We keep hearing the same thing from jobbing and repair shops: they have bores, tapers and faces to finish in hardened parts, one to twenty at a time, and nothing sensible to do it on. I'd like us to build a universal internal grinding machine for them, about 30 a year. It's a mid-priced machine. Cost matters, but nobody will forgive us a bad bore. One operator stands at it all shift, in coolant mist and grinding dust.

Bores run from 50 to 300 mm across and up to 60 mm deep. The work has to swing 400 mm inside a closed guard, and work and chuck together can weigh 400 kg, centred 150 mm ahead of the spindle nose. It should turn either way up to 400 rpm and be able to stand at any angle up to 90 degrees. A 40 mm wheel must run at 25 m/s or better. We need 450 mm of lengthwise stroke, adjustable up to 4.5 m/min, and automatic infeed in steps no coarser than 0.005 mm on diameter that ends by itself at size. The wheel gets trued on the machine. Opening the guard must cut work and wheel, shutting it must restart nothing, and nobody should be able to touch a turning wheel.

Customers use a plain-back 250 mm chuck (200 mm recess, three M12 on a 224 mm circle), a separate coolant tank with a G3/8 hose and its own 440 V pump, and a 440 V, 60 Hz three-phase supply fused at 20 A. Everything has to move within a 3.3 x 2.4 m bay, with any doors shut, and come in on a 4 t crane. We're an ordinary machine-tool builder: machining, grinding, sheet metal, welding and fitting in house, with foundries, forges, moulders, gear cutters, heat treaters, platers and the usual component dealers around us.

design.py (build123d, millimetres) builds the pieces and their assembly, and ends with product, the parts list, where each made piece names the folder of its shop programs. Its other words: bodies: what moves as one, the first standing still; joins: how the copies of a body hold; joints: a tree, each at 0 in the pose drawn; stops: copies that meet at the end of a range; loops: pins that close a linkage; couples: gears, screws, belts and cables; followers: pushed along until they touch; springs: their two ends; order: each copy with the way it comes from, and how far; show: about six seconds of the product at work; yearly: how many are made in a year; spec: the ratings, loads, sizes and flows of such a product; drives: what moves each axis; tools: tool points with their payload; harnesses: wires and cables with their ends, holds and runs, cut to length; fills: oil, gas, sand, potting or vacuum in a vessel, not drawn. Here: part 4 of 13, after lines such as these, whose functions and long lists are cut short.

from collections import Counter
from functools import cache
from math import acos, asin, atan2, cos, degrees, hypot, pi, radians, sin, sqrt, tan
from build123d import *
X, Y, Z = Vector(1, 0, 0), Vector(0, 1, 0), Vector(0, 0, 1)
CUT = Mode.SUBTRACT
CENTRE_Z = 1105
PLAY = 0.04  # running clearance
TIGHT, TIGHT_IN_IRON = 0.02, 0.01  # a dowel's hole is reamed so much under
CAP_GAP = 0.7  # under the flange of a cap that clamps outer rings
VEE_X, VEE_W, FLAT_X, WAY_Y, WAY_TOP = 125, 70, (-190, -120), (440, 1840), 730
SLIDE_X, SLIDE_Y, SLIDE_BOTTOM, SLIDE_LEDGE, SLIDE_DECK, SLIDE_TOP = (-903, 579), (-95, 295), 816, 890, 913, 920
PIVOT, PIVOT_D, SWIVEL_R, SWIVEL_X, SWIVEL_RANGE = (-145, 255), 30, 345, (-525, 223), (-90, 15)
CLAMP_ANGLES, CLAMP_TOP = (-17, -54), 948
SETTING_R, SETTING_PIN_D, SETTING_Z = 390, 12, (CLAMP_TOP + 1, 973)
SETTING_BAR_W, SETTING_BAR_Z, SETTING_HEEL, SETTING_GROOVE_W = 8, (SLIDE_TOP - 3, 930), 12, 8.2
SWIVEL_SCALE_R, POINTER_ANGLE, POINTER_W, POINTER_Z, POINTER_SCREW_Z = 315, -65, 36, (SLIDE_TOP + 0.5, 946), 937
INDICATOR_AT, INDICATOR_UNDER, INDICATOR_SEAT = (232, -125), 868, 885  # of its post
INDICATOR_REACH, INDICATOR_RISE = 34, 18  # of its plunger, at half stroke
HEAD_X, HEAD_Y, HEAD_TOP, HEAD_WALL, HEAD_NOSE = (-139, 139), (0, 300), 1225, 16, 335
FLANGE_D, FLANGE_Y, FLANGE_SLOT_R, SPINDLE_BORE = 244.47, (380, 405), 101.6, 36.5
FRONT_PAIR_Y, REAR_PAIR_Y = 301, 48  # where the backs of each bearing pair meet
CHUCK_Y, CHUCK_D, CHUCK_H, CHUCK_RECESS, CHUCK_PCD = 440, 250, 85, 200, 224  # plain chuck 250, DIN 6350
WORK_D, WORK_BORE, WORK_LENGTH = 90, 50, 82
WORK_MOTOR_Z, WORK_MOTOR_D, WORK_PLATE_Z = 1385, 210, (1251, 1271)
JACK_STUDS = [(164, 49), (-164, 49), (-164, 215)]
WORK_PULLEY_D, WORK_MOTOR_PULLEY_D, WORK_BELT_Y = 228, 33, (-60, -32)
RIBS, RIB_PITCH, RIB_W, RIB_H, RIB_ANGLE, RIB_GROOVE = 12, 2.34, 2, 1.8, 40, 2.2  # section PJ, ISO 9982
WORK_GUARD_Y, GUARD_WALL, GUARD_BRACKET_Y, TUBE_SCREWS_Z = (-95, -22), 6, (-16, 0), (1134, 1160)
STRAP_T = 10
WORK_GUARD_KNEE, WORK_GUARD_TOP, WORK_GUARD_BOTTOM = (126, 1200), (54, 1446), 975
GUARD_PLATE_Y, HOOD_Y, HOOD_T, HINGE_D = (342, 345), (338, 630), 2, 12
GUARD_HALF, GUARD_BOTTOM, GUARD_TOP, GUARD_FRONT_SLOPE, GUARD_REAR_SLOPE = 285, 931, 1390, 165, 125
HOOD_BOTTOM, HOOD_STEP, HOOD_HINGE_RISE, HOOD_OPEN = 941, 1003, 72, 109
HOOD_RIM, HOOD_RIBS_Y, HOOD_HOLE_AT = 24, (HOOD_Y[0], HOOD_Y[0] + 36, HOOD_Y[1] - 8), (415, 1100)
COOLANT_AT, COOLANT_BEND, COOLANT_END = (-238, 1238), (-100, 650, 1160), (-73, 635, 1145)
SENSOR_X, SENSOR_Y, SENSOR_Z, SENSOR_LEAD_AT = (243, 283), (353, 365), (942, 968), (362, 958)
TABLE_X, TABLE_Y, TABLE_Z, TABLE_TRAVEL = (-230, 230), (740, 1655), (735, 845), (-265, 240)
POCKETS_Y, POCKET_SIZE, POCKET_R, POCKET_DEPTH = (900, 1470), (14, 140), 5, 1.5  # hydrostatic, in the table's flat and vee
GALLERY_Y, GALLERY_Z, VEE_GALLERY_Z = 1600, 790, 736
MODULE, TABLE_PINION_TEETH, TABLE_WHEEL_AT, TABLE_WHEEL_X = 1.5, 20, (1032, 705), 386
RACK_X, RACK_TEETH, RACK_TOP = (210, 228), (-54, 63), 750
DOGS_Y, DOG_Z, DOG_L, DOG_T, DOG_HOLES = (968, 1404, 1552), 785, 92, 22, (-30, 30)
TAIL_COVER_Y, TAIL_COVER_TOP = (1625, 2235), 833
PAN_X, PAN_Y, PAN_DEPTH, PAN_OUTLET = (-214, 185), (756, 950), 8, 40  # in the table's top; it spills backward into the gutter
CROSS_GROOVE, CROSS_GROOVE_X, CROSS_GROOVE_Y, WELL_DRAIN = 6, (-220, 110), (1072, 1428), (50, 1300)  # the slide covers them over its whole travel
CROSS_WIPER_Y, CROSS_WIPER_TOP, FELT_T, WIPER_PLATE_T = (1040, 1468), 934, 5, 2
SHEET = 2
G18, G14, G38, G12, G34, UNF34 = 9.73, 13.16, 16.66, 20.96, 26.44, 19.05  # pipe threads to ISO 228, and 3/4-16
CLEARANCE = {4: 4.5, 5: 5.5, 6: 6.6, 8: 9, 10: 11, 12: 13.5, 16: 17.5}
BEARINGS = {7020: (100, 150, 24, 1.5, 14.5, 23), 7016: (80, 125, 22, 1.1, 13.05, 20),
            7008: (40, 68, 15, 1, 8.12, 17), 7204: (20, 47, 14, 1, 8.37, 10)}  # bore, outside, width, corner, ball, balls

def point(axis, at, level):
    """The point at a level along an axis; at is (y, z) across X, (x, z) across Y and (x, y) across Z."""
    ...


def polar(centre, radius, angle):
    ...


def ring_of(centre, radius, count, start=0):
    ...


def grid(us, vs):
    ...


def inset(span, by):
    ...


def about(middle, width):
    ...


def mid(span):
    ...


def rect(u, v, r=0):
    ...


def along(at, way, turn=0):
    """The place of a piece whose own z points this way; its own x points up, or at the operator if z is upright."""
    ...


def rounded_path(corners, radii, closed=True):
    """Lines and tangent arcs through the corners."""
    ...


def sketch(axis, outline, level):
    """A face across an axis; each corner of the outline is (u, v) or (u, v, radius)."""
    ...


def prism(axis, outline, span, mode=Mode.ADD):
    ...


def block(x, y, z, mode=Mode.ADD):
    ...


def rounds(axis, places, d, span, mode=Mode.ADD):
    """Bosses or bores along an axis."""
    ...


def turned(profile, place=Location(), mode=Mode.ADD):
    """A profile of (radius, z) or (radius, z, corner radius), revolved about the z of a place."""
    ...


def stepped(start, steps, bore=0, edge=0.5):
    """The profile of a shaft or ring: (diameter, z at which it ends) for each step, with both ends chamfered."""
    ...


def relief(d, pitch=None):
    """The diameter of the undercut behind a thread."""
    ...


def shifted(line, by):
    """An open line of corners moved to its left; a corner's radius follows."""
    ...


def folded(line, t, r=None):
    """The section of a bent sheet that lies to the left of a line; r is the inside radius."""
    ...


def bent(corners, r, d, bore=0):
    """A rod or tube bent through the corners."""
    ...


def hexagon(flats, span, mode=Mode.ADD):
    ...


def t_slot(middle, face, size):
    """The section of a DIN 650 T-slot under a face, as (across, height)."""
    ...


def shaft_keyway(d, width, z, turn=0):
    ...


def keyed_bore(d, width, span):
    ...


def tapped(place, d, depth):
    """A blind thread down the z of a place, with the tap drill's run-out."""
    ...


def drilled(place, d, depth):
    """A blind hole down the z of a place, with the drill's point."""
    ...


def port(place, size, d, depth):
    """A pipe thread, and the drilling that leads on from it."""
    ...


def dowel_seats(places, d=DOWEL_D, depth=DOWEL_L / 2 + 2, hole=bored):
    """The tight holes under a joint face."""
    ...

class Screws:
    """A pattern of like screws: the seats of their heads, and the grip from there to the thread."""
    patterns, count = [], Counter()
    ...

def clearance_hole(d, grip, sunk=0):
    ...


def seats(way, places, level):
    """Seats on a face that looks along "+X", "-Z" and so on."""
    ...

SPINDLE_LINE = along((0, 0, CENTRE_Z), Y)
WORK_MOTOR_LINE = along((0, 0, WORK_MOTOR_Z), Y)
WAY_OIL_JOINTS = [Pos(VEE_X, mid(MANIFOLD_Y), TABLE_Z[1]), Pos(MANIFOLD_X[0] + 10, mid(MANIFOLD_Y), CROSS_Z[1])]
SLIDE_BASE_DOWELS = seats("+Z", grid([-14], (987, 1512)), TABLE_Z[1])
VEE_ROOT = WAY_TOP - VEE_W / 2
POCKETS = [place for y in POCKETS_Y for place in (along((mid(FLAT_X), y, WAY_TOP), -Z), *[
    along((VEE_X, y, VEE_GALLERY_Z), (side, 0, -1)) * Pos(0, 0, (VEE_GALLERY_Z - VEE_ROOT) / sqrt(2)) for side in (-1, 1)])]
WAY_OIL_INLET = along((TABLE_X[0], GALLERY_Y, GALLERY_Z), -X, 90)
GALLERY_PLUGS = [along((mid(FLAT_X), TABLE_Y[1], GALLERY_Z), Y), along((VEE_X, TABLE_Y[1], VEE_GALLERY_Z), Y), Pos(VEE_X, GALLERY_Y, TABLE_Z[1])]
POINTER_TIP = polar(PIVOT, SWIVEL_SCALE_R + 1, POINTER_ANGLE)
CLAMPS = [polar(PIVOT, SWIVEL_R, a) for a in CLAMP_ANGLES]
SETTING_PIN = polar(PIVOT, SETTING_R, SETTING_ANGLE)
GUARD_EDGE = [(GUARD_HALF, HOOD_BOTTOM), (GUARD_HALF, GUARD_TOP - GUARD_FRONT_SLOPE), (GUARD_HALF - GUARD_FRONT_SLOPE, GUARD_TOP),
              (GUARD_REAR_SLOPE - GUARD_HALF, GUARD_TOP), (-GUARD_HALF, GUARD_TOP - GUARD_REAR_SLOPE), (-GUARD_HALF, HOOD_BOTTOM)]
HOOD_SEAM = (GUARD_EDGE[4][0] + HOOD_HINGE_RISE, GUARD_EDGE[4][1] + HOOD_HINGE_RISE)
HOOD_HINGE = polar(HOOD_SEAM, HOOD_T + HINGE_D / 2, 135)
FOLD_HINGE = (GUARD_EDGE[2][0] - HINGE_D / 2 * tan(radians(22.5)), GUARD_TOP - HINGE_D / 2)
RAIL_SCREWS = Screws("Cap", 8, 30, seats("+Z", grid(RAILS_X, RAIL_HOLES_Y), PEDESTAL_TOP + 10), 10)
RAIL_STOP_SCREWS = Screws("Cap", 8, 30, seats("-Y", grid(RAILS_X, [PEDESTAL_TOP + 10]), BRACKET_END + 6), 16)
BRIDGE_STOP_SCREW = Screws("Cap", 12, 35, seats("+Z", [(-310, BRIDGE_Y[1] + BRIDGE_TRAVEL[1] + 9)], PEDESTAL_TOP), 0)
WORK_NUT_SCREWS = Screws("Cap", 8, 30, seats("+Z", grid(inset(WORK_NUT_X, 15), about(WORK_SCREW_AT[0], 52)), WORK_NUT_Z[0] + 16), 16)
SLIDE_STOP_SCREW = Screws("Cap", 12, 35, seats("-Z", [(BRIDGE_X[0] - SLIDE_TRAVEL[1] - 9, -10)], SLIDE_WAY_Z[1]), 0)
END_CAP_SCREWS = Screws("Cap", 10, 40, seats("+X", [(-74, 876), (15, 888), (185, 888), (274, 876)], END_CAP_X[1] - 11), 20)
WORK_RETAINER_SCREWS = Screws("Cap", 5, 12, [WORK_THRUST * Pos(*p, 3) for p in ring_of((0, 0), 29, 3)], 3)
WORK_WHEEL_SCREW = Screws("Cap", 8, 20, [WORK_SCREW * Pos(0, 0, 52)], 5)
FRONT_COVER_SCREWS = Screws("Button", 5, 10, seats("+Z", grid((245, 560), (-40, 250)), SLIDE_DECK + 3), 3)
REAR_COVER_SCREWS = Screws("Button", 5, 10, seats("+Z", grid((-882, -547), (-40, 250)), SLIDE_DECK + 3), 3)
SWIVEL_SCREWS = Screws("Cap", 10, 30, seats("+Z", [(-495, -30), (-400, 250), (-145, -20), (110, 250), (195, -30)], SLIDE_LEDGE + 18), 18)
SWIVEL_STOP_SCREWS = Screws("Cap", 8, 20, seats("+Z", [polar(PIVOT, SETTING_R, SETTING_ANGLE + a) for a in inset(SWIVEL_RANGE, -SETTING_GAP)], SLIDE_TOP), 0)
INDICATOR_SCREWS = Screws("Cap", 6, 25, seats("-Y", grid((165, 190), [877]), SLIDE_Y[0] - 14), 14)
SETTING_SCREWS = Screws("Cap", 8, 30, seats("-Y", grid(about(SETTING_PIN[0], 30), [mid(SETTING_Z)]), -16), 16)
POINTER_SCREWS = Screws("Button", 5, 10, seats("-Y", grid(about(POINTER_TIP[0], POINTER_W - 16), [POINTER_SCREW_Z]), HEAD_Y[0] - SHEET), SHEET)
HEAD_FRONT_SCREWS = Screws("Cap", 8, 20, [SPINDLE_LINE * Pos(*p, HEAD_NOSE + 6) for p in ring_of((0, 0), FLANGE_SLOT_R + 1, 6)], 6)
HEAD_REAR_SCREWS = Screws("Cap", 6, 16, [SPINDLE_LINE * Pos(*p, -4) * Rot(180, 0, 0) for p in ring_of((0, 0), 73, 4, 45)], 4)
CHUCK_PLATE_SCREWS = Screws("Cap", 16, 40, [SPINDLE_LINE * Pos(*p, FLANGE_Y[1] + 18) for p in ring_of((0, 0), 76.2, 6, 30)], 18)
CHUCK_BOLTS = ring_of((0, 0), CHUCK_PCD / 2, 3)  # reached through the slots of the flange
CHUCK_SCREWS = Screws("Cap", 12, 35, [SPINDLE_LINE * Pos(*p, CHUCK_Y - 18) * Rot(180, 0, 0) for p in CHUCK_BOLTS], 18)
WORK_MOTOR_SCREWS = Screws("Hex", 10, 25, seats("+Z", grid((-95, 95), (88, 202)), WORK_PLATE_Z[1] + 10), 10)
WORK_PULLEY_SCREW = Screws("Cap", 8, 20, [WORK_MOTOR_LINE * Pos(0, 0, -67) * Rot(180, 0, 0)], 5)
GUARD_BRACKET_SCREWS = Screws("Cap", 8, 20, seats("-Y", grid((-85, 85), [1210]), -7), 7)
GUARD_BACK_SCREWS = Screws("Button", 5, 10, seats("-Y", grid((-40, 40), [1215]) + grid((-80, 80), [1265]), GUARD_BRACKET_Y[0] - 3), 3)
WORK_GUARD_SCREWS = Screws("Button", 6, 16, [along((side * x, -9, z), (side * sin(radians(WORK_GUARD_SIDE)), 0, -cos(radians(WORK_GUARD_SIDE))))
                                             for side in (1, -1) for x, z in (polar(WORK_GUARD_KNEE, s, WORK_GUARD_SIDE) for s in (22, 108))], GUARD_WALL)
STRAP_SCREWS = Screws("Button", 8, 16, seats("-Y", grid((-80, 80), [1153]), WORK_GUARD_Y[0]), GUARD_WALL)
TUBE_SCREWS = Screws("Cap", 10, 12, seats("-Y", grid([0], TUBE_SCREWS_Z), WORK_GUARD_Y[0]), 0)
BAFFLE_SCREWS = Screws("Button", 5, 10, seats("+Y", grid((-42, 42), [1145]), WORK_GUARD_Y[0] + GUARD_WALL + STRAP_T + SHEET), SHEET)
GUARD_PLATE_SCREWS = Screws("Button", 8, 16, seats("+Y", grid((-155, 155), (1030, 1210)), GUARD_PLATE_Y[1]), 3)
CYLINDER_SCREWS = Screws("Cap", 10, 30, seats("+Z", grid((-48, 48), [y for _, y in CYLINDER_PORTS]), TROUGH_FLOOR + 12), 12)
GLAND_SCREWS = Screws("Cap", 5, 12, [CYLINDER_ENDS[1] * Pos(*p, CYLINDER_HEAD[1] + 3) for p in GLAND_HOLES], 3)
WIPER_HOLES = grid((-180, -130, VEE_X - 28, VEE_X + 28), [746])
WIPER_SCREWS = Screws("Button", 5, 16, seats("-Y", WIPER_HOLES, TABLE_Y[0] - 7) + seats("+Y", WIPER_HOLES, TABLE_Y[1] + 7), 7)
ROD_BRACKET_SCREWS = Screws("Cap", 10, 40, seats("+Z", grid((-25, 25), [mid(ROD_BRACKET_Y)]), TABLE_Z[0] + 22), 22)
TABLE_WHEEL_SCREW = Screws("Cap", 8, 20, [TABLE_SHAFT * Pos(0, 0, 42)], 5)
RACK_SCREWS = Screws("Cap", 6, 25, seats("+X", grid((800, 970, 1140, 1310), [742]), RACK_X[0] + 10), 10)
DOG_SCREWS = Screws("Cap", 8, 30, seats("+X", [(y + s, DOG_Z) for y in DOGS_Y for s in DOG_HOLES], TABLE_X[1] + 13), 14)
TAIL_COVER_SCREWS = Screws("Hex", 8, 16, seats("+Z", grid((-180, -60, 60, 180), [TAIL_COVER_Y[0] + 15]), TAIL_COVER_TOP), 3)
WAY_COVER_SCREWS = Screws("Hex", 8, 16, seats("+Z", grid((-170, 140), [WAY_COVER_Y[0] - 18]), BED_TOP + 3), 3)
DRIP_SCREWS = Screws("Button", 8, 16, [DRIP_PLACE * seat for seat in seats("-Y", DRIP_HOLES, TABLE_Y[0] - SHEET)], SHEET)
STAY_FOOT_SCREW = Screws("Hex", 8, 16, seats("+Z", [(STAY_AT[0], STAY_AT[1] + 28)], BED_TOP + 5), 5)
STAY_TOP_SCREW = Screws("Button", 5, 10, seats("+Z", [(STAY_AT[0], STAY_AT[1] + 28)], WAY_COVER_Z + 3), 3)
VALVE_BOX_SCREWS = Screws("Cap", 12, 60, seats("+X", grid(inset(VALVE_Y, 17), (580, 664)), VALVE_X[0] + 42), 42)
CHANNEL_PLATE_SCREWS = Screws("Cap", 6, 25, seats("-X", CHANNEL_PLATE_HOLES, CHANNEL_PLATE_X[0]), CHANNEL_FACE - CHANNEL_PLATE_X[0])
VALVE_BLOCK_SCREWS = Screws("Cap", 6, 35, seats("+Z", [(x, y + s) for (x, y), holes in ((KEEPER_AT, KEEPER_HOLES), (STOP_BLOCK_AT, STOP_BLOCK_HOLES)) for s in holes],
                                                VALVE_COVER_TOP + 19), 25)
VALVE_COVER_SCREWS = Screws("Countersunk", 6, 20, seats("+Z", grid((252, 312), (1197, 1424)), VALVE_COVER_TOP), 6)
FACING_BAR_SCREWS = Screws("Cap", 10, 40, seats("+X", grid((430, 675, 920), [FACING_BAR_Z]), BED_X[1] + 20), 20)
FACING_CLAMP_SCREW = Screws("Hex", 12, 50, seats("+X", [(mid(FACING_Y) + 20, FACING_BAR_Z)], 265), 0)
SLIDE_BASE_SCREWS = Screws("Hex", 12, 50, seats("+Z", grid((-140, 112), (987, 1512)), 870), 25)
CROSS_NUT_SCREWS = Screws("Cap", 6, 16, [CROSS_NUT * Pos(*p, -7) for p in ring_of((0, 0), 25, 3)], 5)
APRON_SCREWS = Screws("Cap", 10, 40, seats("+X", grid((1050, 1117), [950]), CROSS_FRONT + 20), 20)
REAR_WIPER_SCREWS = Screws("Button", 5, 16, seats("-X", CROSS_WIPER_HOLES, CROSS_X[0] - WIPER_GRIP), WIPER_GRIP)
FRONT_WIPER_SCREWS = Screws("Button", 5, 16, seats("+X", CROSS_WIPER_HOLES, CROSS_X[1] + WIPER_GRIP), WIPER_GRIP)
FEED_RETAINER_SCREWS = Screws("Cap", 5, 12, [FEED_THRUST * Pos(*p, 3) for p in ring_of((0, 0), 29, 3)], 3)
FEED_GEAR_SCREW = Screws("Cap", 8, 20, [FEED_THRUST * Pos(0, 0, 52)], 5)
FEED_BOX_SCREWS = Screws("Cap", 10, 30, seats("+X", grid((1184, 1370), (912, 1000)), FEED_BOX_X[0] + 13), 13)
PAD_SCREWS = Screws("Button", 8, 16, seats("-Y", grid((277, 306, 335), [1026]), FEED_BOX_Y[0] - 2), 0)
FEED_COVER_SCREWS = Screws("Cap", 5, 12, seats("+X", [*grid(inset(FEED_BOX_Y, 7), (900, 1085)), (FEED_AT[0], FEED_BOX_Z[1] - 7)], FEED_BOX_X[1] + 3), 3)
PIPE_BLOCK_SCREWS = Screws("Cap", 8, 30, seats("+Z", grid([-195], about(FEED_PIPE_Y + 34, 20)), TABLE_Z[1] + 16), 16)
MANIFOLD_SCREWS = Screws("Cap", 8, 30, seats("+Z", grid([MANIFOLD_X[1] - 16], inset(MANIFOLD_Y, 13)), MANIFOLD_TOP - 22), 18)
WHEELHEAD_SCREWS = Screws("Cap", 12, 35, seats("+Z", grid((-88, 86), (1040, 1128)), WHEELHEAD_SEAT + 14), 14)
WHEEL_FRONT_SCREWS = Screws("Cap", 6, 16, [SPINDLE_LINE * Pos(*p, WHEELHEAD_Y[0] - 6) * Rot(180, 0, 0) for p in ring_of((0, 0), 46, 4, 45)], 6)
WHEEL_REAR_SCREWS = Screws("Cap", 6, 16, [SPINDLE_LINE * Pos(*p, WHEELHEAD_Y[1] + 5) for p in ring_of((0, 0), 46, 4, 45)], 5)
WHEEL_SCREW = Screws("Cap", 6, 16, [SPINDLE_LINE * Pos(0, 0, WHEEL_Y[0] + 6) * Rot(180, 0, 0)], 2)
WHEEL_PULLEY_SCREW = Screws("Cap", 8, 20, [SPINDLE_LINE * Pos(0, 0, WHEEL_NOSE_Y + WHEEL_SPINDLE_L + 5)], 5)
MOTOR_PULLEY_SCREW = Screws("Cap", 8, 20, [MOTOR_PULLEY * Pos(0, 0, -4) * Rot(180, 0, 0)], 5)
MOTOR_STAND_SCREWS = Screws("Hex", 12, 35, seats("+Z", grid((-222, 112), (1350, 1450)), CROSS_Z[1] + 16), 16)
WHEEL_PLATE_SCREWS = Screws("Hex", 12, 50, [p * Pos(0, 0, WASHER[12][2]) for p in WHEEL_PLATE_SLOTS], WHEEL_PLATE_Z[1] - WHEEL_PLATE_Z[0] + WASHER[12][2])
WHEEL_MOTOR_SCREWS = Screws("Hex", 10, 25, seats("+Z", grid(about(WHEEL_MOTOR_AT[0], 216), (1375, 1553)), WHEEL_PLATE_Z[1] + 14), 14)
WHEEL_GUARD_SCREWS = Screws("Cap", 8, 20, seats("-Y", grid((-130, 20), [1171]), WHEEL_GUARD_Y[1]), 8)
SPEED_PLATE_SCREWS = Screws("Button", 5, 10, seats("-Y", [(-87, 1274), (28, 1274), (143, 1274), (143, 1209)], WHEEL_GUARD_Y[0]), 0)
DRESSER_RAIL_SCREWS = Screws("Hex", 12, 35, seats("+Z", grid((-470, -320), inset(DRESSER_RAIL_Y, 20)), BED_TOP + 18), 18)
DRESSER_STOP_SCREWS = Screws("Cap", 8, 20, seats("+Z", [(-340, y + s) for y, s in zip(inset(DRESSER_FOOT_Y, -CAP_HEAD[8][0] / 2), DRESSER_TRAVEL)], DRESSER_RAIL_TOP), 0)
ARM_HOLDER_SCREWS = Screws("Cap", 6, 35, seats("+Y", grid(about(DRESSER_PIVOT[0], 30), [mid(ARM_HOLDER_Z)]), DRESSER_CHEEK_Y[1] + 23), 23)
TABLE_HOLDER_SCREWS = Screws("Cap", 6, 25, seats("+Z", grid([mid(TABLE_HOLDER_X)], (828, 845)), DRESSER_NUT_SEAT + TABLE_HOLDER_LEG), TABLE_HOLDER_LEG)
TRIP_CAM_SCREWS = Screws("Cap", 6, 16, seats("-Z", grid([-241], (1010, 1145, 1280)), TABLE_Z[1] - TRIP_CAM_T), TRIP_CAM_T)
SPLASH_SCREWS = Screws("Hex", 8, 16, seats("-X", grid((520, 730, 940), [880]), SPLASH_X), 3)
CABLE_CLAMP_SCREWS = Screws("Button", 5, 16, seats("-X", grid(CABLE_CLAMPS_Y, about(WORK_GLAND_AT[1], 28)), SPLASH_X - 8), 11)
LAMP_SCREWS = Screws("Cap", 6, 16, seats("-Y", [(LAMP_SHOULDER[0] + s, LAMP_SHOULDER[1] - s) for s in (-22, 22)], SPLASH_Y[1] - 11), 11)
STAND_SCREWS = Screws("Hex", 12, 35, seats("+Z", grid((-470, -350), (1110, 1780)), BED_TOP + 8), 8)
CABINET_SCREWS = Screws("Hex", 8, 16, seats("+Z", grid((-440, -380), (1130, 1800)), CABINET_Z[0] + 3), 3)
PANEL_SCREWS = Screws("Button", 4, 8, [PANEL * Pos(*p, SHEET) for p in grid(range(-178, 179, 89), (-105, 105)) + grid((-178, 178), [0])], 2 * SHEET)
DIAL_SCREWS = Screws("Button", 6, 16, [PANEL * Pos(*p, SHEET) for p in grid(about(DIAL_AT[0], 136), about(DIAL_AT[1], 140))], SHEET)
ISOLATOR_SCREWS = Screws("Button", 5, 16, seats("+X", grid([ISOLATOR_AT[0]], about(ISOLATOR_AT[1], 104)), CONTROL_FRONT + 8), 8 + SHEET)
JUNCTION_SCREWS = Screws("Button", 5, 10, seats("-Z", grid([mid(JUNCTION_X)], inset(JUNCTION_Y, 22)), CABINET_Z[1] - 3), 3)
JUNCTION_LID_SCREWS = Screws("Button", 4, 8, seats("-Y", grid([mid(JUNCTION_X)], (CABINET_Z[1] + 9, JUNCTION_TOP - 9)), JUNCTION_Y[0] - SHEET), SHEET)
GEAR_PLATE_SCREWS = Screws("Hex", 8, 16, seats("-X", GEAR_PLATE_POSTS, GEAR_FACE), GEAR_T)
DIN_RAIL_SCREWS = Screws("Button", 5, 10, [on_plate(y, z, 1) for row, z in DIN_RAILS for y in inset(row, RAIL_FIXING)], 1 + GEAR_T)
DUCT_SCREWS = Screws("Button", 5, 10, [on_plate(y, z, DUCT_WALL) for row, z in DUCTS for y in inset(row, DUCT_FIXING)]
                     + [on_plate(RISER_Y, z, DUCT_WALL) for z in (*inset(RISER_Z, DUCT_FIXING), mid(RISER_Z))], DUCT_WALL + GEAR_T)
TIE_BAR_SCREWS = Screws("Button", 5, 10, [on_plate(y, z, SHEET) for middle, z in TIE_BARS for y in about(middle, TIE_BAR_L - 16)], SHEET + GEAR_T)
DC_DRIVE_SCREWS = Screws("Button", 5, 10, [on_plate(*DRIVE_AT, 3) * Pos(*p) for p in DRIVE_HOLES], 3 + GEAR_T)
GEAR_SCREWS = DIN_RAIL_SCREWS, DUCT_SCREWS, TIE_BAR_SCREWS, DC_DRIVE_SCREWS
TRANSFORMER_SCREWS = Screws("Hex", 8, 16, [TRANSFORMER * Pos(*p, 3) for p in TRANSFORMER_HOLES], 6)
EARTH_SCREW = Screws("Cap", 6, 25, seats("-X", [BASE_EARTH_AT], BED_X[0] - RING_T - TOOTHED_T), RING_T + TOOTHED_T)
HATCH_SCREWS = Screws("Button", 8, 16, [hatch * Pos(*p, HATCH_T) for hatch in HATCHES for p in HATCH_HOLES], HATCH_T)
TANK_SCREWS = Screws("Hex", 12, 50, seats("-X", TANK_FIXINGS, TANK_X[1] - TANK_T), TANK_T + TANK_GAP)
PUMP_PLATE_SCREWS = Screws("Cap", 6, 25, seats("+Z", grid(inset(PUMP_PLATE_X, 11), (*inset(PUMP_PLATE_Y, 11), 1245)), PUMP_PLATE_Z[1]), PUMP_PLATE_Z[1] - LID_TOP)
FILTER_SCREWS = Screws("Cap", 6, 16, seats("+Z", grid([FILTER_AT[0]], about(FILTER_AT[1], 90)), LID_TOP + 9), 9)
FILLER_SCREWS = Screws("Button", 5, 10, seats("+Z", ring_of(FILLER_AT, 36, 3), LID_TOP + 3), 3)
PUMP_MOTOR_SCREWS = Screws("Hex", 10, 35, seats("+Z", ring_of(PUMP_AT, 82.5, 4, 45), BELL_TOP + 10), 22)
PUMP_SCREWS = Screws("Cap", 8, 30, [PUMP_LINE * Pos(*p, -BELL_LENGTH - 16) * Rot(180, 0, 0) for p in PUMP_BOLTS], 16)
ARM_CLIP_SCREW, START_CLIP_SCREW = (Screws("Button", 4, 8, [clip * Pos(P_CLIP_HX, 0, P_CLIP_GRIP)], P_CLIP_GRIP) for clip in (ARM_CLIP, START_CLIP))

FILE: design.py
# Workhead

def workhead_casting():
    x1 = HEAD_X[1]
    with BuildPart() as head:
        prism("Z", rect(HEAD_X, HEAD_Y, 8), (SLIDE_TOP, HEAD_TOP))
        for band in ((SLIDE_TOP, CLAMP_TOP), (HEAD_TOP - 20, HEAD_TOP)):
            prism("Z", rect(inset(HEAD_X, -3), HEAD_Y, 8), band)
        prism("Z", rect(inset(HEAD_X, HEAD_WALL), inset(HEAD_Y, 24), 20), (SLIDE_TOP + 22, HEAD_TOP - HEAD_WALL), CUT)
        prism("Z", rect((-85, 85), (60, 215), 25), (SLIDE_TOP, SLIDE_TOP + 22), CUT)
        turned([(0, 0), (84, 0), (84, 250), (98, 265), (98, 280), (115, 280), (115, HEAD_NOSE), (0, HEAD_NOSE)], SPINDLE_LINE)
        for side in (-1, 1):  # ears that carry the chuck guard
            prism("Z", rect(sorted((side * 130, side * 173)), (255, GUARD_PLATE_Y[0]), 7), (1005, 1234))
        for x, y in JACK_STUDS:
            prism("Z", rect(about(x * 0.9, 72), about(y, 40), 19), (HEAD_TOP - 22, HEAD_TOP))
        rounds("Z", [PIVOT], 70, (SLIDE_TOP, CLAMP_TOP))
        (fx, fy), (lx, ly) = CLAMPS
        prism("Z", [(x1 - 5, fy - 75), (fx - 28, fy - 30, 20), (fx + 28, fy - 30, 26), (fx + 28, fy + 30, 26), (x1 - 5, fy + 40)], (SLIDE_TOP + 10, CLAMP_TOP))
        rounds("Z", CLAMPS[:1], 30, (SLIDE_TOP, SLIDE_TOP + 10))  # the front ear stands on a boss round its bolt
        prism("Z", [(lx - 34, 5), (lx - 30, ly - 26, 24), (lx + 30, ly - 26, 24), (lx + 45, 5)], (SLIDE_TOP, CLAMP_TOP))
        block((x1 - 5, x1 + 36), (8, 75), (SLIDE_TOP + 18, SLIDE_TOP + 42))  # lug for a sine bar
        turned([(0, 0), (58, 0), (58, 80), (68, 80), (68, HEAD_NOSE), (0, HEAD_NOSE)], SPINDLE_LINE, CUT)
    return head.part


def make_workhead():
    with BuildPart() as head:  # the front pair locates the spindle, the rear pair floats; both are greased for life
        add(workhead_casting())
        rounds("Y", [(0, CENTRE_Z)], BEARINGS[7016][1], HEAD_Y, CUT)
        rounds("Y", [(0, CENTRE_Z)], BEARINGS[7020][1], (FRONT_PAIR_Y - BEARINGS[7020][2], HEAD_NOSE), CUT)
        for place in seats("+X", grid((22, 61), [SLIDE_TOP + 30]), HEAD_X[1] + 36):
            tapped(place, 8, 14)
        rounds("Z", [(0, 190)], 12, (HEAD_TOP - HEAD_WALL, HEAD_TOP), CUT)  # for an eye bolt
        rounds("Z", [PIVOT], PIVOT_D, (SLIDE_TOP, CLAMP_TOP), CUT)
        rounds("Z", CLAMPS, CLEARANCE[12], (SLIDE_TOP, CLAMP_TOP), CUT)
        rounds("Z", JACK_STUDS, 12, (HEAD_TOP - 22, HEAD_TOP), CUT)
        for screws in (HEAD_FRONT_SCREWS, HEAD_REAR_SCREWS, GUARD_BRACKET_SCREWS, GUARD_PLATE_SCREWS, POINTER_SCREWS):
            screws.tap()
        SETTING_SCREWS.tap(through=24)
    return head.part


def make_index_pointer():
    (x, y), (z0, z1), (x0, x1), face = POINTER_TIP, POINTER_Z, about(POINTER_TIP[0], POINTER_W), HEAD_Y[0]
    with BuildPart() as pointer:
        prism("X", folded([(y, z0), (face, z0), (face, z1)], SHEET), (x0, x1))
        prism("Z", [(x0, face), (x0, face - 12), (x - 0.5, y), (x + 0.5, y), (x1, face - 12), (x1, face)], POINTER_Z, Mode.INTERSECT)
        POINTER_SCREWS.clear()
    return pointer.part


def make_setting_block():
    x, y = SETTING_PIN
    with BuildPart() as setting:
        block(about(x, 52), (y - 16, 0), SETTING_Z)
        SETTING_SCREWS.clear(120)
        rounds("Z", [SETTING_PIN], SETTING_PIN_D - TIGHT, SETTING_Z, CUT)
    return setting.part


# The setting bar lies loose in a groove of the swivel plate, and the indicator presses it against the setting pin: the dial reads zero when the head is parallel.
# Gauge blocks between bar and pin set a taper. The bar is lifted out before the head is swung past parallel.
SETTING_BAR_X, SETTING_BAR_OUT = (SETTING_PIN[0] + SETTING_PIN_D / 2, INDICATOR_AT[0] - INDICATOR_REACH), Vector(0, -0.8, 0.6)


def make_setting_bar():
    (x0, x1), (z0, z1), heel = SETTING_BAR_X, SETTING_BAR_Z, SETTING_BAR_X[1] - SETTING_HEEL
    with BuildPart() as bar:
        prism("Y", [(x0, z0), (heel, z0, 8), (heel, INDICATOR_SEAT), (x1, INDICATOR_SEAT), (x1, z1), (x0, z1)], about(SETTING_PIN[1], SETTING_BAR_W))
    return bar.part


WORK_HUB_Y, WORK_PULLEY_SEAT = (-41, 6), 70 - PLAY

def work_spindle_blank():
    rear, front = about(REAR_PAIR_Y, 2 * BEARINGS[7016][2]), about(FRONT_PAIR_Y, 2 * BEARINGS[7020][2])
    with BuildPart() as spindle:  # M60 x 2, pulley seat, M80 x 2, seats of 7016 and 7020, track of the seal
        turned(stepped(-82, [(56, -60), (60, -45), (relief(60, 2), WORK_HUB_Y[0] + 1), (WORK_PULLEY_SEAT, WORK_HUB_Y[1]), (80, rear[0] - 4), (relief(80, 2), rear[0] + 1),
                             (80, rear[1] + 6), (79, front[0] - 2), (100, front[1] - 3), (99, front[1]), (115, FLANGE_Y[0] - 5), (114, FLANGE_Y[0]),
                             (FLANGE_D, FLANGE_Y[1])], SPINDLE_BORE, 1))
    return spindle.part


def make_work_spindle():
    with BuildPart() as spindle:
        add(work_spindle_blank())
        with BuildSketch(Plane.XY.offset(FLANGE_Y[0])):
            with PolarLocations(FLANGE_SLOT_R + 20, 6):
                SlotCenterToCenter(40, 20)
        extrude(amount=FLANGE_Y[1] - FLANGE_Y[0], mode=CUT)
        rounds("Z", ring_of((0, 0), 76.2, 6, 30), 16, FLANGE_Y, CUT)
        shaft_keyway(70, 20, mid(WORK_HUB_Y))
    return spindle.part


def make_work_spacer():
    start, end = REAR_PAIR_Y + BEARINGS[7016][2], FRONT_PAIR_Y - BEARINGS[7020][2]
    with BuildPart() as spacer:  # one nut clamps both pairs through it, which closes their ground-in preload
        turned([(40.1, start), (46, start), (46, end - 14), (56, end - 14), (56, end), (50.1, end), (50.1, end - 4), (40.1, end - 4)])
    return spacer.part


def make_head_front_cap():
    with BuildPart() as cap:
        turned([(68, -10), (75 - PLAY, -10), (75 - PLAY, CAP_GAP), (115, CAP_GAP), (115, 13), (113, 15), (70, 15), (70, 3), (58, 3), (58, -4), (68, -4)])
        with Locations(*[(*p, 6) for p in ring_of((0, 0), FLANGE_SLOT_R + 1, 6)]):
            clearance_hole(8, 6, 9)
    return cap.part


def make_head_rear_cap():
    with BuildPart() as cap:
        turned([(56, -5), (62.5 - PLAY, -5), (62.5 - PLAY, 0), (83, 0), (83, 10), (82, 11), (55, 11), (55, 3), (45.5, 3), (45.5, 0), (56, 0)])
        with Locations(*[(*p, 4) for p in ring_of((0, 0), 73, 4, 45)]):
            clearance_hole(6, 4, 7)
    return cap.part


def work_pulley_blank():
    r, (y0, y1), (web, end) = WORK_PULLEY_D / 2, inset(WORK_BELT_Y, -3), WORK_HUB_Y
    with BuildPart() as pulley:  # the belt's ribs run on its plain rim
        turned([(35, web), (r - 12, web, 4), (r - 12, y0), (r, y0, 1), (r, y1, 1), (45, y1, 4), (45, end - 2), (44, end), (35, end)])
    return pulley.part


def make_work_pulley():
    with BuildPart() as pulley:
        add(work_pulley_blank())
        keyed_bore(70, 20, WORK_HUB_Y)
    return pulley.part


RIBS_Y = [mid(WORK_BELT_Y) + RIB_PITCH * (k - (RIBS - 1) / 2) for k in range(RIBS)]


def rib_section(r, y, depth):
    """A rib or groove that points inward from a radius, as (radius, y)."""
    tip = RIB_W / 2 - depth * tan(radians(RIB_ANGLE / 2))
    return [(r, y - RIB_W / 2), (r, y + RIB_W / 2), (r - depth, y + tip), (r - depth, y - tip)]


def work_motor_pulley_blank():
    with BuildPart() as pulley:
        turned(stepped(-63, [(WORK_MOTOR_PULLEY_D, -24), (40, -16)], 19))
    return pulley.part


def make_work_motor_pulley():
    with BuildPart() as pulley:
        add(work_motor_pulley_blank())
        for y in RIBS_Y:
            turned(rib_section(WORK_MOTOR_PULLEY_D / 2, y, RIB_GROOVE), mode=CUT)
        keyed_bore(19, 6, (-63, -16))
    return pulley.part


def belt_line(first, first_d, second, second_d, y):
    """The way of an open belt round two pulleys whose axes run along y; it starts behind the first."""
    line = degrees(atan2(second[1] - first[1], second[0] - first[0]))
    leave = degrees(acos((first_d - second_d) / 2 / hypot(second[0] - first[0], second[1] - first[1])))
    a = [point("Y", polar(first, first_d / 2, line + t), y) for t in (leave, 90 + leave / 2, 180, -90 - leave / 2, -leave)]
    b = [point("Y", polar(second, second_d / 2, line + t), y) for t in (-leave, 0, leave)]
    return Wire([Edge.make_three_point_arc(*a[2:]), Edge.make_line(a[4], b[0]), Edge.make_three_point_arc(*b), Edge.make_line(b[2], a[0]), Edge.make_three_point_arc(*a[:3])])


def make_work_belt():
    r, (y0, y1) = WORK_PULLEY_D / 2 + RIB_H, about(mid(WORK_BELT_Y), RIBS * RIB_PITCH)
    ribs = [rib_section(r, y, RIB_H)[k] for y in RIBS_Y for k in (0, 3, 2, 1)]
    with BuildPart() as loop:
        section = sketch("X", [(y, CENTRE_Z - radius) for radius, y in ((r, y0), *ribs, (r, y1), (r + 1.7, y1), (r + 1.7, y0))], 0)
        sweep(section, belt_line((0, CENTRE_Z), 2 * r, (0, WORK_MOTOR_Z), WORK_MOTOR_PULLEY_D, y0))
    return loop.part


def make_work_motor():
    r, foot = WORK_MOTOR_D / 2, WORK_PLATE_Z[1]
    with BuildPart() as motor:
        turned([(0, -12), (34, -12), (38, 4), (r, 4, 42), (r, 205), (r + 2, 205), (r + 2, 212), (r, 212), (r, 298, 50), (40, 298), (38, 302), (0, 302)], WORK_MOTOR_LINE)
        turned(rect((r - 1, r + 1), (62, 64)), WORK_MOTOR_LINE, CUT)  # seam of the end shield
        prism("Z", rect((-24, 24), (92, 178), 3), (WORK_MOTOR_Z, WORK_MOTOR_Z + r + 1.5))  # rating plate
        rounds("Z", grid((-18, 18), (98, 172)), 5, (WORK_MOTOR_Z + r, WORK_MOTOR_Z + r + 3))
        prism("Z", rect((-112, 112), (70, 220), 12), (foot, foot + 10))
        prism("X", [(105, foot), (185, foot), (172, foot + 42, 14), (118, foot + 42, 14)], (-100, 100))
        for x, z in ring_of((0, WORK_MOTOR_Z), r - 12, 4, 45):  # tie bolts
            for boss, head in (((14, 60), (8, 14)), ((252, 286), (286, 292))):
                rounds("Y", [(x, z)], 20, boss)
                rounds("Y", [(x, z)], 11, head)
        prism("X", rect((214, 250), about(WORK_MOTOR_Z, 62), 8), (-r - 4, r + 4))  # brush covers
        rounds("X", grid([232], about(WORK_MOTOR_Z, 44)), 8, (-r - 6.5, r + 6.5))
        prism("X", rect((100, 190), about(WORK_MOTOR_Z, 80), 8), (-r - 45, -r + 15))  # terminal box
        rounds("X", grid((109, 181), about(WORK_MOTOR_Z, 62)), 8, (-r - 47.5, -r - 45))
        rounds("Y", [(0, WORK_MOTOR_Z)], 25.1, (-12, 120), CUT)
        WORK_MOTOR_SCREWS.clear()
    return motor.part


def make_work_motor_shaft():
    with BuildPart() as shaft:
        turned(stepped(-62, [(19, -16), (25, 119.9)]))
        shaft_keyway(19, 6, -32)
        tapped(along((0, 0, -62), -Z), 8, 17)
    return shaft.part


def make_work_motor_plate():
    with BuildPart() as plate:
        prism("Z", rect((-135, 135), (8, 250), 10), WORK_PLATE_Z)
        for x, y in JACK_STUDS:
            prism("Z", rect(about(x * 0.9, 72), about(y, 40), 19), WORK_PLATE_Z)
        fillet(plate.edges().filter_by(Axis.Z).filter_by(lambda e: abs(abs(e.center().X) - 135) < 0.1 and 20 < e.center().Y < 238), 8)
        rounds("Z", JACK_STUDS, CLEARANCE[12], WORK_PLATE_Z, CUT)
        WORK_MOTOR_SCREWS.tap(through=21)
    return plate.part


def work_guard_outline(less=0):
    (kx, kz), (tx, tz), low = WORK_GUARD_KNEE, WORK_GUARD_TOP, WORK_GUARD_BOTTOM
    line = [(0, low), (kx, low, kx), (kx, kz, 30), (tx, tz, 68), (-tx, tz, 68), (-kx, kz, 30), (-kx, low, kx), (0, low)]
    return shifted(line, less)[1:-1]


def work_guard_casting():
    y0, y1 = WORK_GUARD_Y
    with BuildPart() as guard:
        prism("Y", work_guard_outline(), (y0, -1))
        fillet(guard.edges().group_by(Axis.Y)[0], 3)
        prism("Y", work_guard_outline(GUARD_WALL), (y0 + GUARD_WALL, 0), CUT)
        for z in ((900, 1209), (1316, 1500)):  # what stays between is the two fixing tabs
            block((-200, 200), (y1, 0), z, CUT)
        prism("Y", rect((-23, 23), (1079, 1210), 3), (y0, y0 + GUARD_WALL), CUT)
    return guard.part


def make_work_belt_guard():
    with BuildPart() as guard:
        add(work_guard_casting())
        with Locations(*WORK_GUARD_SCREWS.seats):
            Cylinder(CLEARANCE[6] / 2, 3 * GUARD_WALL, mode=CUT)
        STRAP_SCREWS.clear()
    return guard.part


def make_guard_bracket():
    with BuildPart() as bracket:
        prism("Y", work_guard_outline(GUARD_WALL), GUARD_BRACKET_Y)
        block((-200, 200), GUARD_BRACKET_Y, (1196, 1318), Mode.INTERSECT)
        prism("Y", rect((-62, 62), (1235, 1400), 20), GUARD_BRACKET_Y, CUT)
        GUARD_BRACKET_SCREWS.clear(9)
        GUARD_BACK_SCREWS.tap(through=-GUARD_BRACKET_Y[0])
        WORK_GUARD_SCREWS.tap()
    return bracket.part


def make_guard_back():
    y = (GUARD_BRACKET_Y[0] - 3, GUARD_BRACKET_Y[0])
    with BuildPart() as back:  # shuts the work belt guard from behind
        prism("Y", work_guard_outline(GUARD_WALL + 1), y)
        rounds("Y", [(0, CENTRE_Z)], 98, y, CUT)
        prism("Y", rect(about(0, 46), about(WORK_MOTOR_Z, 60), 22), y, CUT)
        GUARD_BACK_SCREWS.clear()
    return back.part


def make_tube_strap():
    y, z = WORK_GUARD_Y[0] + GUARD_WALL, (1110, 1181)
    with BuildPart() as strap:  # takes the holder of a coolant tube through the spindle
        prism("Y", rect((-92, 92), z, 6), (y, y + STRAP_T))
        prism("Y", rect((-22, 22), z, 3), (WORK_GUARD_Y[0], y))
        prism("Y", rect((-32, 32), (z[0] - 20, mid(TUBE_SCREWS_Z)), 12), (y + GUARD_WALL, y + STRAP_T), CUT)  # clears the spindle
        STRAP_SCREWS.tap(through=STRAP_T)
        TUBE_SCREWS.tap(through=GUARD_WALL + STRAP_T)
        BAFFLE_SCREWS.tap(through=STRAP_T)
    return strap.part


def make_guard_baffle():
    y = WORK_GUARD_Y[0] + GUARD_WALL + STRAP_T
    with BuildPart() as baffle:  # keeps fingers in the guard's slot from pulley and belt
        prism("Y", rect((-55, 55), (1055, 1235), 10), (y, y + SHEET))
        rounds("Y", [(0, CENTRE_Z)], 60, (y, y + SHEET), CUT)
        prism("Y", rect(about(0, 14), (CENTRE_Z, TUBE_SCREWS_Z[1] + 7), 6), (y, y + SHEET), CUT)
        BAFFLE_SCREWS.clear()
    return baffle.part


def make_name_plate():
    with BuildPart() as plate:
        prism("Z", rect(about(0, 52), about(0, 106), 6), (0, 1))
    return plate.part


def make_type_plate():
    with BuildPart() as plate:
        prism("Z", rect(about(0, 46), about(0, 138), 3), (0, 1))
    return plate.part


def make_hood_plate():
    with BuildPart() as plate:
        prism("Z", rect(about(0, 90), about(0, 136), 8), (0, 1))
    return plate.part


def make_notice_plate():
    with BuildPart() as plate:
        prism("Z", rect(about(0, 112), about(0, 200), 6), (0, 1))
    return plate.part


CHUCK_PLATE = CHUCK_Y - FLANGE_Y[1]


def chuck_plate_blank():
    with BuildPart() as plate:  # back plate for a plain chuck 250
        turned(stepped(-10, [(SPINDLE_BORE - 0.02, 0), (CHUCK_D, CHUCK_PLATE), (CHUCK_RECESS - 0.02, CHUCK_PLATE + 4.5)], 25, 1))
    return plate.part


def make_chuck_plate():
    with BuildPart() as plate:
        add(chuck_plate_blank())
        with Locations(*[(*p, 18) for p in ring_of((0, 0), 76.2, 6, 30)]):
            clearance_hole(16, 18, 25)
        with Locations(*seats("-Z", CHUCK_BOLTS, CHUCK_PLATE - 18)):
            clearance_hole(12, 18, CHUCK_PLATE - 18)
    return plate.part


def jaw_section(play):
    half = [(14 + play, CHUCK_H), (14 + play, 79 - play), (9 + play, 79 - play), (9 + play, 70 + play), (14 + play, 70 + play), (14 + play, 59 - play)]
    return half + [(-u, v) for u, v in half[::-1]]


def make_chuck_body():
    with BuildPart() as body:
        turned([(38, 5), (CHUCK_RECESS / 2, 5), (CHUCK_RECESS / 2, 0), (CHUCK_D / 2, 0), (CHUCK_D / 2, CHUCK_H - 2), (CHUCK_D / 2 - 2, CHUCK_H), (38, CHUCK_H)])
        slot = extrude(sketch("X", jaw_section(0.1), 0), amount=CHUCK_D, dir=X, mode=Mode.PRIVATE)
        with PolarLocations(0, 3):
            add(slot, mode=CUT)
        with Locations((0, 0, 30)):
            with PolarLocations(CHUCK_D / 2, 3, 60):
                Box(42, 14, 14, mode=CUT)  # the pinions' squares
        rounds("Z", CHUCK_BOLTS, 12, (0, 22), CUT)
    return body.part


def make_chuck_jaw():
    with BuildPart() as jaw:
        prism("X", jaw_section(0), (0, 105))
        for k in range(3):
            block((0, 35 * (k + 1)), (-14, 14), (CHUCK_H, CHUCK_H + 34 * (3 - k) / 3))
    return jaw.part


def make_workpiece():
    with BuildPart() as bush:
        turned(stepped(0, [(WORK_D, WORK_LENGTH)], WORK_BORE, 1.5))
        rounds("Z", [(0, 0)], WORK_BORE + 6, (0, WORK_LENGTH / 2), CUT)
    return bush.part


# Chuck guard

def make_guard_plate():
    lean = polar(HOOD_HINGE, HINGE_D / 2, HOOD_OPEN - 45)  # the open hood leans on a horn
    horn = [polar(HOOD_SEAM, 22, 225), polar(lean, 25, HOOD_OPEN + 45), polar(lean, 62, HOOD_OPEN + 45), (-GUARD_HALF, 1340)]
    with BuildPart() as plate:
        prism("Y", [(GUARD_HALF, GUARD_BOTTOM, 3), *[(*p, 8) for p in GUARD_EDGE[1:4]], *horn, (-GUARD_HALF, GUARD_BOTTOM, 3)], GUARD_PLATE_Y)
        rounds("Y", [(0, CENTRE_Z)], 248, GUARD_PLATE_Y, CUT)
        rounds("Y", [COOLANT_AT], 18, GUARD_PLATE_Y, CUT)
        GUARD_PLATE_SCREWS.clear()
    return plate.part


def make_guard_brace():
    with BuildPart() as brace:
        prism("Y", [(0, 0), (100, 0), (96, 5), (0, 16)], (-2.5, 2.5))
    return brace.part


def make_guard_wall():
    with BuildPart() as wall:
        prism("Y", folded([GUARD_EDGE[5], GUARD_EDGE[4], polar(HOOD_SEAM, 0.5, 225)], HOOD_T), (GUARD_PLATE_Y[1], HOOD_Y[1]))
        rounds("X", [SENSOR_LEAD_AT], 16.3, (-GUARD_HALF - HOOD_T, -GUARD_HALF), CUT)
    return wall.part


def make_hood_top():
    with BuildPart() as leaf:
        prism("Y", folded([polar(HOOD_SEAM, 0.5, 45), GUARD_EDGE[3], (FOLD_HINGE[0], GUARD_TOP)], HOOD_T), HOOD_Y)
    return leaf.part


def make_hood_front():
    with BuildPart() as leaf:
        prism("Y", folded([polar(FOLD_HINGE, HINGE_D / 2, 45), GUARD_EDGE[1], GUARD_EDGE[0]], HOOD_T), HOOD_Y)
        block((GUARD_HALF - 1, GUARD_HALF + 5), (HOOD_Y[1] - 100, HOOD_Y[1]), (HOOD_BOTTOM, HOOD_STEP), CUT)
        rounds("X", [HOOD_HOLE_AT], 6, (GUARD_HALF, GUARD_HALF + HOOD_T), CUT)
    return leaf.part


def make_hood_end():
    top = polar(GUARD_EDGE[2], 10, -45)
    with BuildPart() as end:
        prism("Y", [top, (*GUARD_EDGE[1], 3), (GUARD_HALF, HOOD_STEP), (200, HOOD_STEP, 5), (200, 1200, 10), (70, 1200, 5)], (HOOD_Y[1] - HOOD_T, HOOD_Y[1]))
    return end.part


def make_hood_rim():
    edge = [(GUARD_HALF, HOOD_STEP), (*GUARD_EDGE[1], 3), polar(GUARD_EDGE[2], 20, -45)]
    with BuildPart() as rim:
        prism("Y", edge + shifted(edge, HOOD_RIM)[::-1], (GUARD_PLATE_Y[1] + 2, GUARD_PLATE_Y[1] + 2 + HOOD_T))
    return rim.part


def make_hood_rib():
    edge = [(FOLD_HINGE[0] - HOOD_RIM, GUARD_TOP), (*GUARD_EDGE[3], HOOD_T), polar(HOOD_SEAM, 10, 45)]
    with BuildPart() as rib:  # stiffens the top leaf and keeps coolant from its edges
        prism("Y", edge + shifted(edge, HOOD_RIM)[::-1], (0, HOOD_T))
    return rib.part


HOOD_HANDLE = [(0, -65, 0), (0, -65, 42), (0, 65, 42), (0, 65, 0)], 14, 8  # corners, bend radius, rod


def make_hood_handle():
    with BuildPart() as handle:
        bent(*HOOD_HANDLE)
    return handle.part


WELD_BOSS, COCK_BALL = 28, 12.5
COOLANT_INLET = along(point("Y", COOLANT_AT, GUARD_PLATE_Y[0]), -Y)
COOLANT_COCK = COOLANT_INLET * Pos(0, 0, WELD_BOSS)
COOLANT_STUD = along(point("Y", COOLANT_AT, GUARD_PLATE_Y[1]), Y)
COOLANT_PATH = [point("Y", COOLANT_AT, GUARD_PLATE_Y[1] + 8), point("Y", COOLANT_AT, COOLANT_BEND[1]), Vector(COOLANT_BEND), Vector(COOLANT_END)]
COOLANT_BEND_R, COOLANT_LINKS = 45, 23
NOZZLE = along(COOLANT_END, COOLANT_PATH[-1] - COOLANT_PATH[-2])
SENSOR_SCREWS = Screws("Cap", 5, 12, seats("+Y", grid(inset(SENSOR_X, 10), [mid(SENSOR_Z)]), SENSOR_Y[0] + 5), 5)


def make_weld_boss():
    with BuildPart() as boss:
        turned(stepped(0, [(32, WELD_BOSS)], G38, 1))
    return boss.part


def make_coolant_cock():
    with BuildPart() as cock:  # the hose from the coolant tank screws into its G3/8 port
        turned(stepped(-9, [(G38, 0), (20, 34)]))
        for z in ((0, 5), (22.5, 34)):
            hexagon(21, z)
        rounds("X", [(0, COCK_BALL)], 10, (0, 16.7))
        turned([(0, -9), (4, -9), (4, 24.5), (G38 / 2, 24.5), (G38 / 2, 34), (0, 34)], mode=CUT)
        with Locations((0, 0, COCK_BALL)):
            Sphere(5.75, mode=CUT)
        rounds("X", [(0, COCK_BALL)], 5.2, (0, 17), CUT)
    return cock.part


def make_cock_handle():
    with BuildPart() as handle:
        with Locations((0, 0, COCK_BALL)):
            Sphere(5.6)
        rounds("X", [(0, COCK_BALL)], 5, (0, 17))
        rounds("Z", [(0, 0)], 8, about(COCK_BALL, 12), CUT)
        rounds("X", [(0, COCK_BALL)], 10, (17, 27))
        prism("X", rect(about(0, 5.5), about(COCK_BALL, 24), 2.5), (17, 27))
    return handle.part


def make_coolant_hose():
    path = rounded_path(COOLANT_PATH, [0, COOLANT_BEND_R, COOLANT_BEND_R, 0], closed=False)
    with BuildPart() as hose:  # its ball joints stay as they are bent, so that the nozzle is aimed at each bore
        bent(COOLANT_PATH, COOLANT_BEND_R, 18, 12)
        for part in [(k + 0.5) / COOLANT_LINKS for k in range(COOLANT_LINKS)]:
            turned([(7.5, -7), (12, -7), (12.5, -3), (10, 7), (7.5, 7)], along(path @ part, path % part))
        turned([(6, 0), (11, 0), (11, 8), (4.5, 28), (3, 28)], NOZZLE)
        turned([(6, -12), (G38 / 2, -12), (G38 / 2, 0), (13, 0), (13, 8), (6, 8)], COOLANT_STUD)
    return hose.part


def make_sensor_pad():
    with BuildPart() as pad:
        prism("Y", rect(inset(SENSOR_X, 2), SENSOR_Z, 2), (GUARD_PLATE_Y[1], SENSOR_Y[0]))
        SENSOR_SCREWS.tap(through=8)
    return pad.part


def make_hood_sensor():
    with BuildPart() as sensor:  # sees the front leaf of the shut hood
        prism("Y", rect(SENSOR_X, SENSOR_Z, 2), SENSOR_Y)
        SENSOR_SCREWS.clear(7)
    return sensor.part


# Table and its drive

TABLE_VEE = TABLE_Z[0] - VEE_ROOT
TABLE_SOLE = [(TABLE_X[0], TABLE_Z[0]), (FLAT_X[0], TABLE_Z[0]), (FLAT_X[0], WAY_TOP), (FLAT_X[1], WAY_TOP), (FLAT_X[1], TABLE_Z[0]),
              (VEE_X - TABLE_VEE, TABLE_Z[0]), (VEE_X - 6, VEE_ROOT + 6), (VEE_X + 6, VEE_ROOT + 6), (VEE_X + TABLE_VEE, TABLE_Z[0]),
              (RACK_X[0], TABLE_Z[0]), (RACK_X[0], RACK_TOP), (TABLE_X[1], RACK_TOP)]
DOG_SLOT = [(v, u) for u, v in t_slot(DOG_Z, TABLE_X[1], 10)]
TAIL_REBATE = [(TABLE_X[0] - 9, TABLE_Z[0]), (TABLE_X[0] + 3.5, TABLE_Z[0]), (TABLE_X[0] + 3.5, TAIL_COVER_TOP - 7), (TABLE_X[0] + 7.5, TAIL_COVER_TOP - 3),
               (TABLE_X[1] - 7.5, TAIL_COVER_TOP - 3), (TABLE_X[1] - 3.5, TAIL_COVER_TOP - 7), (TABLE_X[1] - 3.5, TABLE_Z[0]), (TABLE_X[1] + 9, TABLE_Z[0]),
               (TABLE_X[1] + 9, TABLE_Z[1] + 9), (TABLE_X[0] - 9, TABLE_Z[1] + 9)]

def table_casting():
    (x0, x1), (z0, z1) = TABLE_X, TABLE_Z
    with BuildPart() as table:
        prism("Y", [*TABLE_SOLE, (x1, z1 - 22), (x1 - 30, z1), (x0, z1, 6)], TABLE_Y)
        prism("Z", [(x0 - 1, PAN_Y[0]), *rect(PAN_X, PAN_Y, 16)[1:], (PAN_X[0], PAN_Y[0] + PAN_OUTLET, 8), (x0 - 1, PAN_Y[0] + PAN_OUTLET)], (z1 - PAN_DEPTH, z1), CUT)
        for y in ((765, 1000), (1020, 1250), (1270, 1500)):  # cored from below
            prism("Z", rect((-105, 72), y, 20), (z0, z1 - 24), CUT)
    return table.part


def make_table():
    with BuildPart() as table:
        add(table_casting())
        prism("Y", DOG_SLOT, TABLE_Y, CUT)
        prism("Y", TAIL_REBATE, (TAIL_COVER_Y[0], TABLE_Y[1]), CUT)

        # way oil: across from the inlet, along each way, and through a restrictor into each pocket
        port(WAY_OIL_INLET, G18, 7, VEE_X - TABLE_X[0] + 6)
        for place in GALLERY_PLUGS[:2]:
            port(place, G18, 8, TABLE_Y[1] - POCKETS_Y[0] + 6)
        port(GALLERY_PLUGS[2], G18, 6, TABLE_Z[1] - VEE_GALLERY_Z)
        drilled(WAY_OIL_JOINTS[0], 6, TABLE_Z[1] - VEE_GALLERY_Z)  # on to the wheel slide
        with BuildSketch(*POCKETS) as pockets:
            RectangleRounded(*POCKET_SIZE, POCKET_R)
        extrude(pockets.sketch, amount=-POCKET_DEPTH, mode=CUT)
        for place in POCKETS:
            reach = GALLERY_Z - WAY_TOP if place.position.X < 0 else (VEE_GALLERY_Z - VEE_ROOT) / sqrt(2)
            tapped(place, 6, 12)
            drilled(place, 4, reach)

        for place in seats("+Z", grid((-180, 170), [mid(TABLE_Y)]), TABLE_Z[1]):  # for eye bolts
            tapped(place, 12, 22)
        rounds("Z", [WELL_DRAIN], 14, TABLE_Z, CUT)  # the wheel slide's oil drops into the cylinder trough
        dowel_seats(SLIDE_BASE_DOWELS)
        ROD_BRACKET_SCREWS.clear(90)
        for screws in (RACK_SCREWS, TAIL_COVER_SCREWS, SLIDE_BASE_SCREWS, PIPE_BLOCK_SCREWS, WIPER_SCREWS, DRIP_SCREWS):
            screws.tap()
    return table.part


def make_restrictor():
    with BuildPart() as restrictor:
        turned(stepped(-8, [(6, 0)], 1))
        hexagon(3, (-3, 0), CUT)
    return restrictor.part


def wiper(gap, thick):
    """A strip across the table's end, whose lower edge follows both ways at a gap."""
    edge = shifted([(FLAT_X[0] - 4, WAY_TOP), (FLAT_X[1] + 4, WAY_TOP), (FLAT_X[1] + 12, WAY_TOP + 8), (VEE_X - TABLE_VEE - 3, WAY_TOP + 8),
                    (VEE_X - 4, VEE_ROOT + 4), (VEE_X + 4, VEE_ROOT + 4), (VEE_X + TABLE_VEE + 3, WAY_TOP + 8)], gap)
    prism("Y", [*edge, (edge[-1][0], 756, 3), (edge[0][0], 756, 3)], (0, thick))
    rounds("Y", WIPER_HOLES, CLEARANCE[5], (0, thick), CUT)


def make_table_wiper():
    with BuildPart() as felt:
        wiper(0, FELT_T)
    return felt.part


def make_wiper_plate():
    with BuildPart() as plate:
        wiper(1.5, WIPER_PLATE_T)
    return plate.part


RACK_LINE = TABLE_WHEEL_AT[1] + MODULE * TABLE_PINION_TEETH / 2
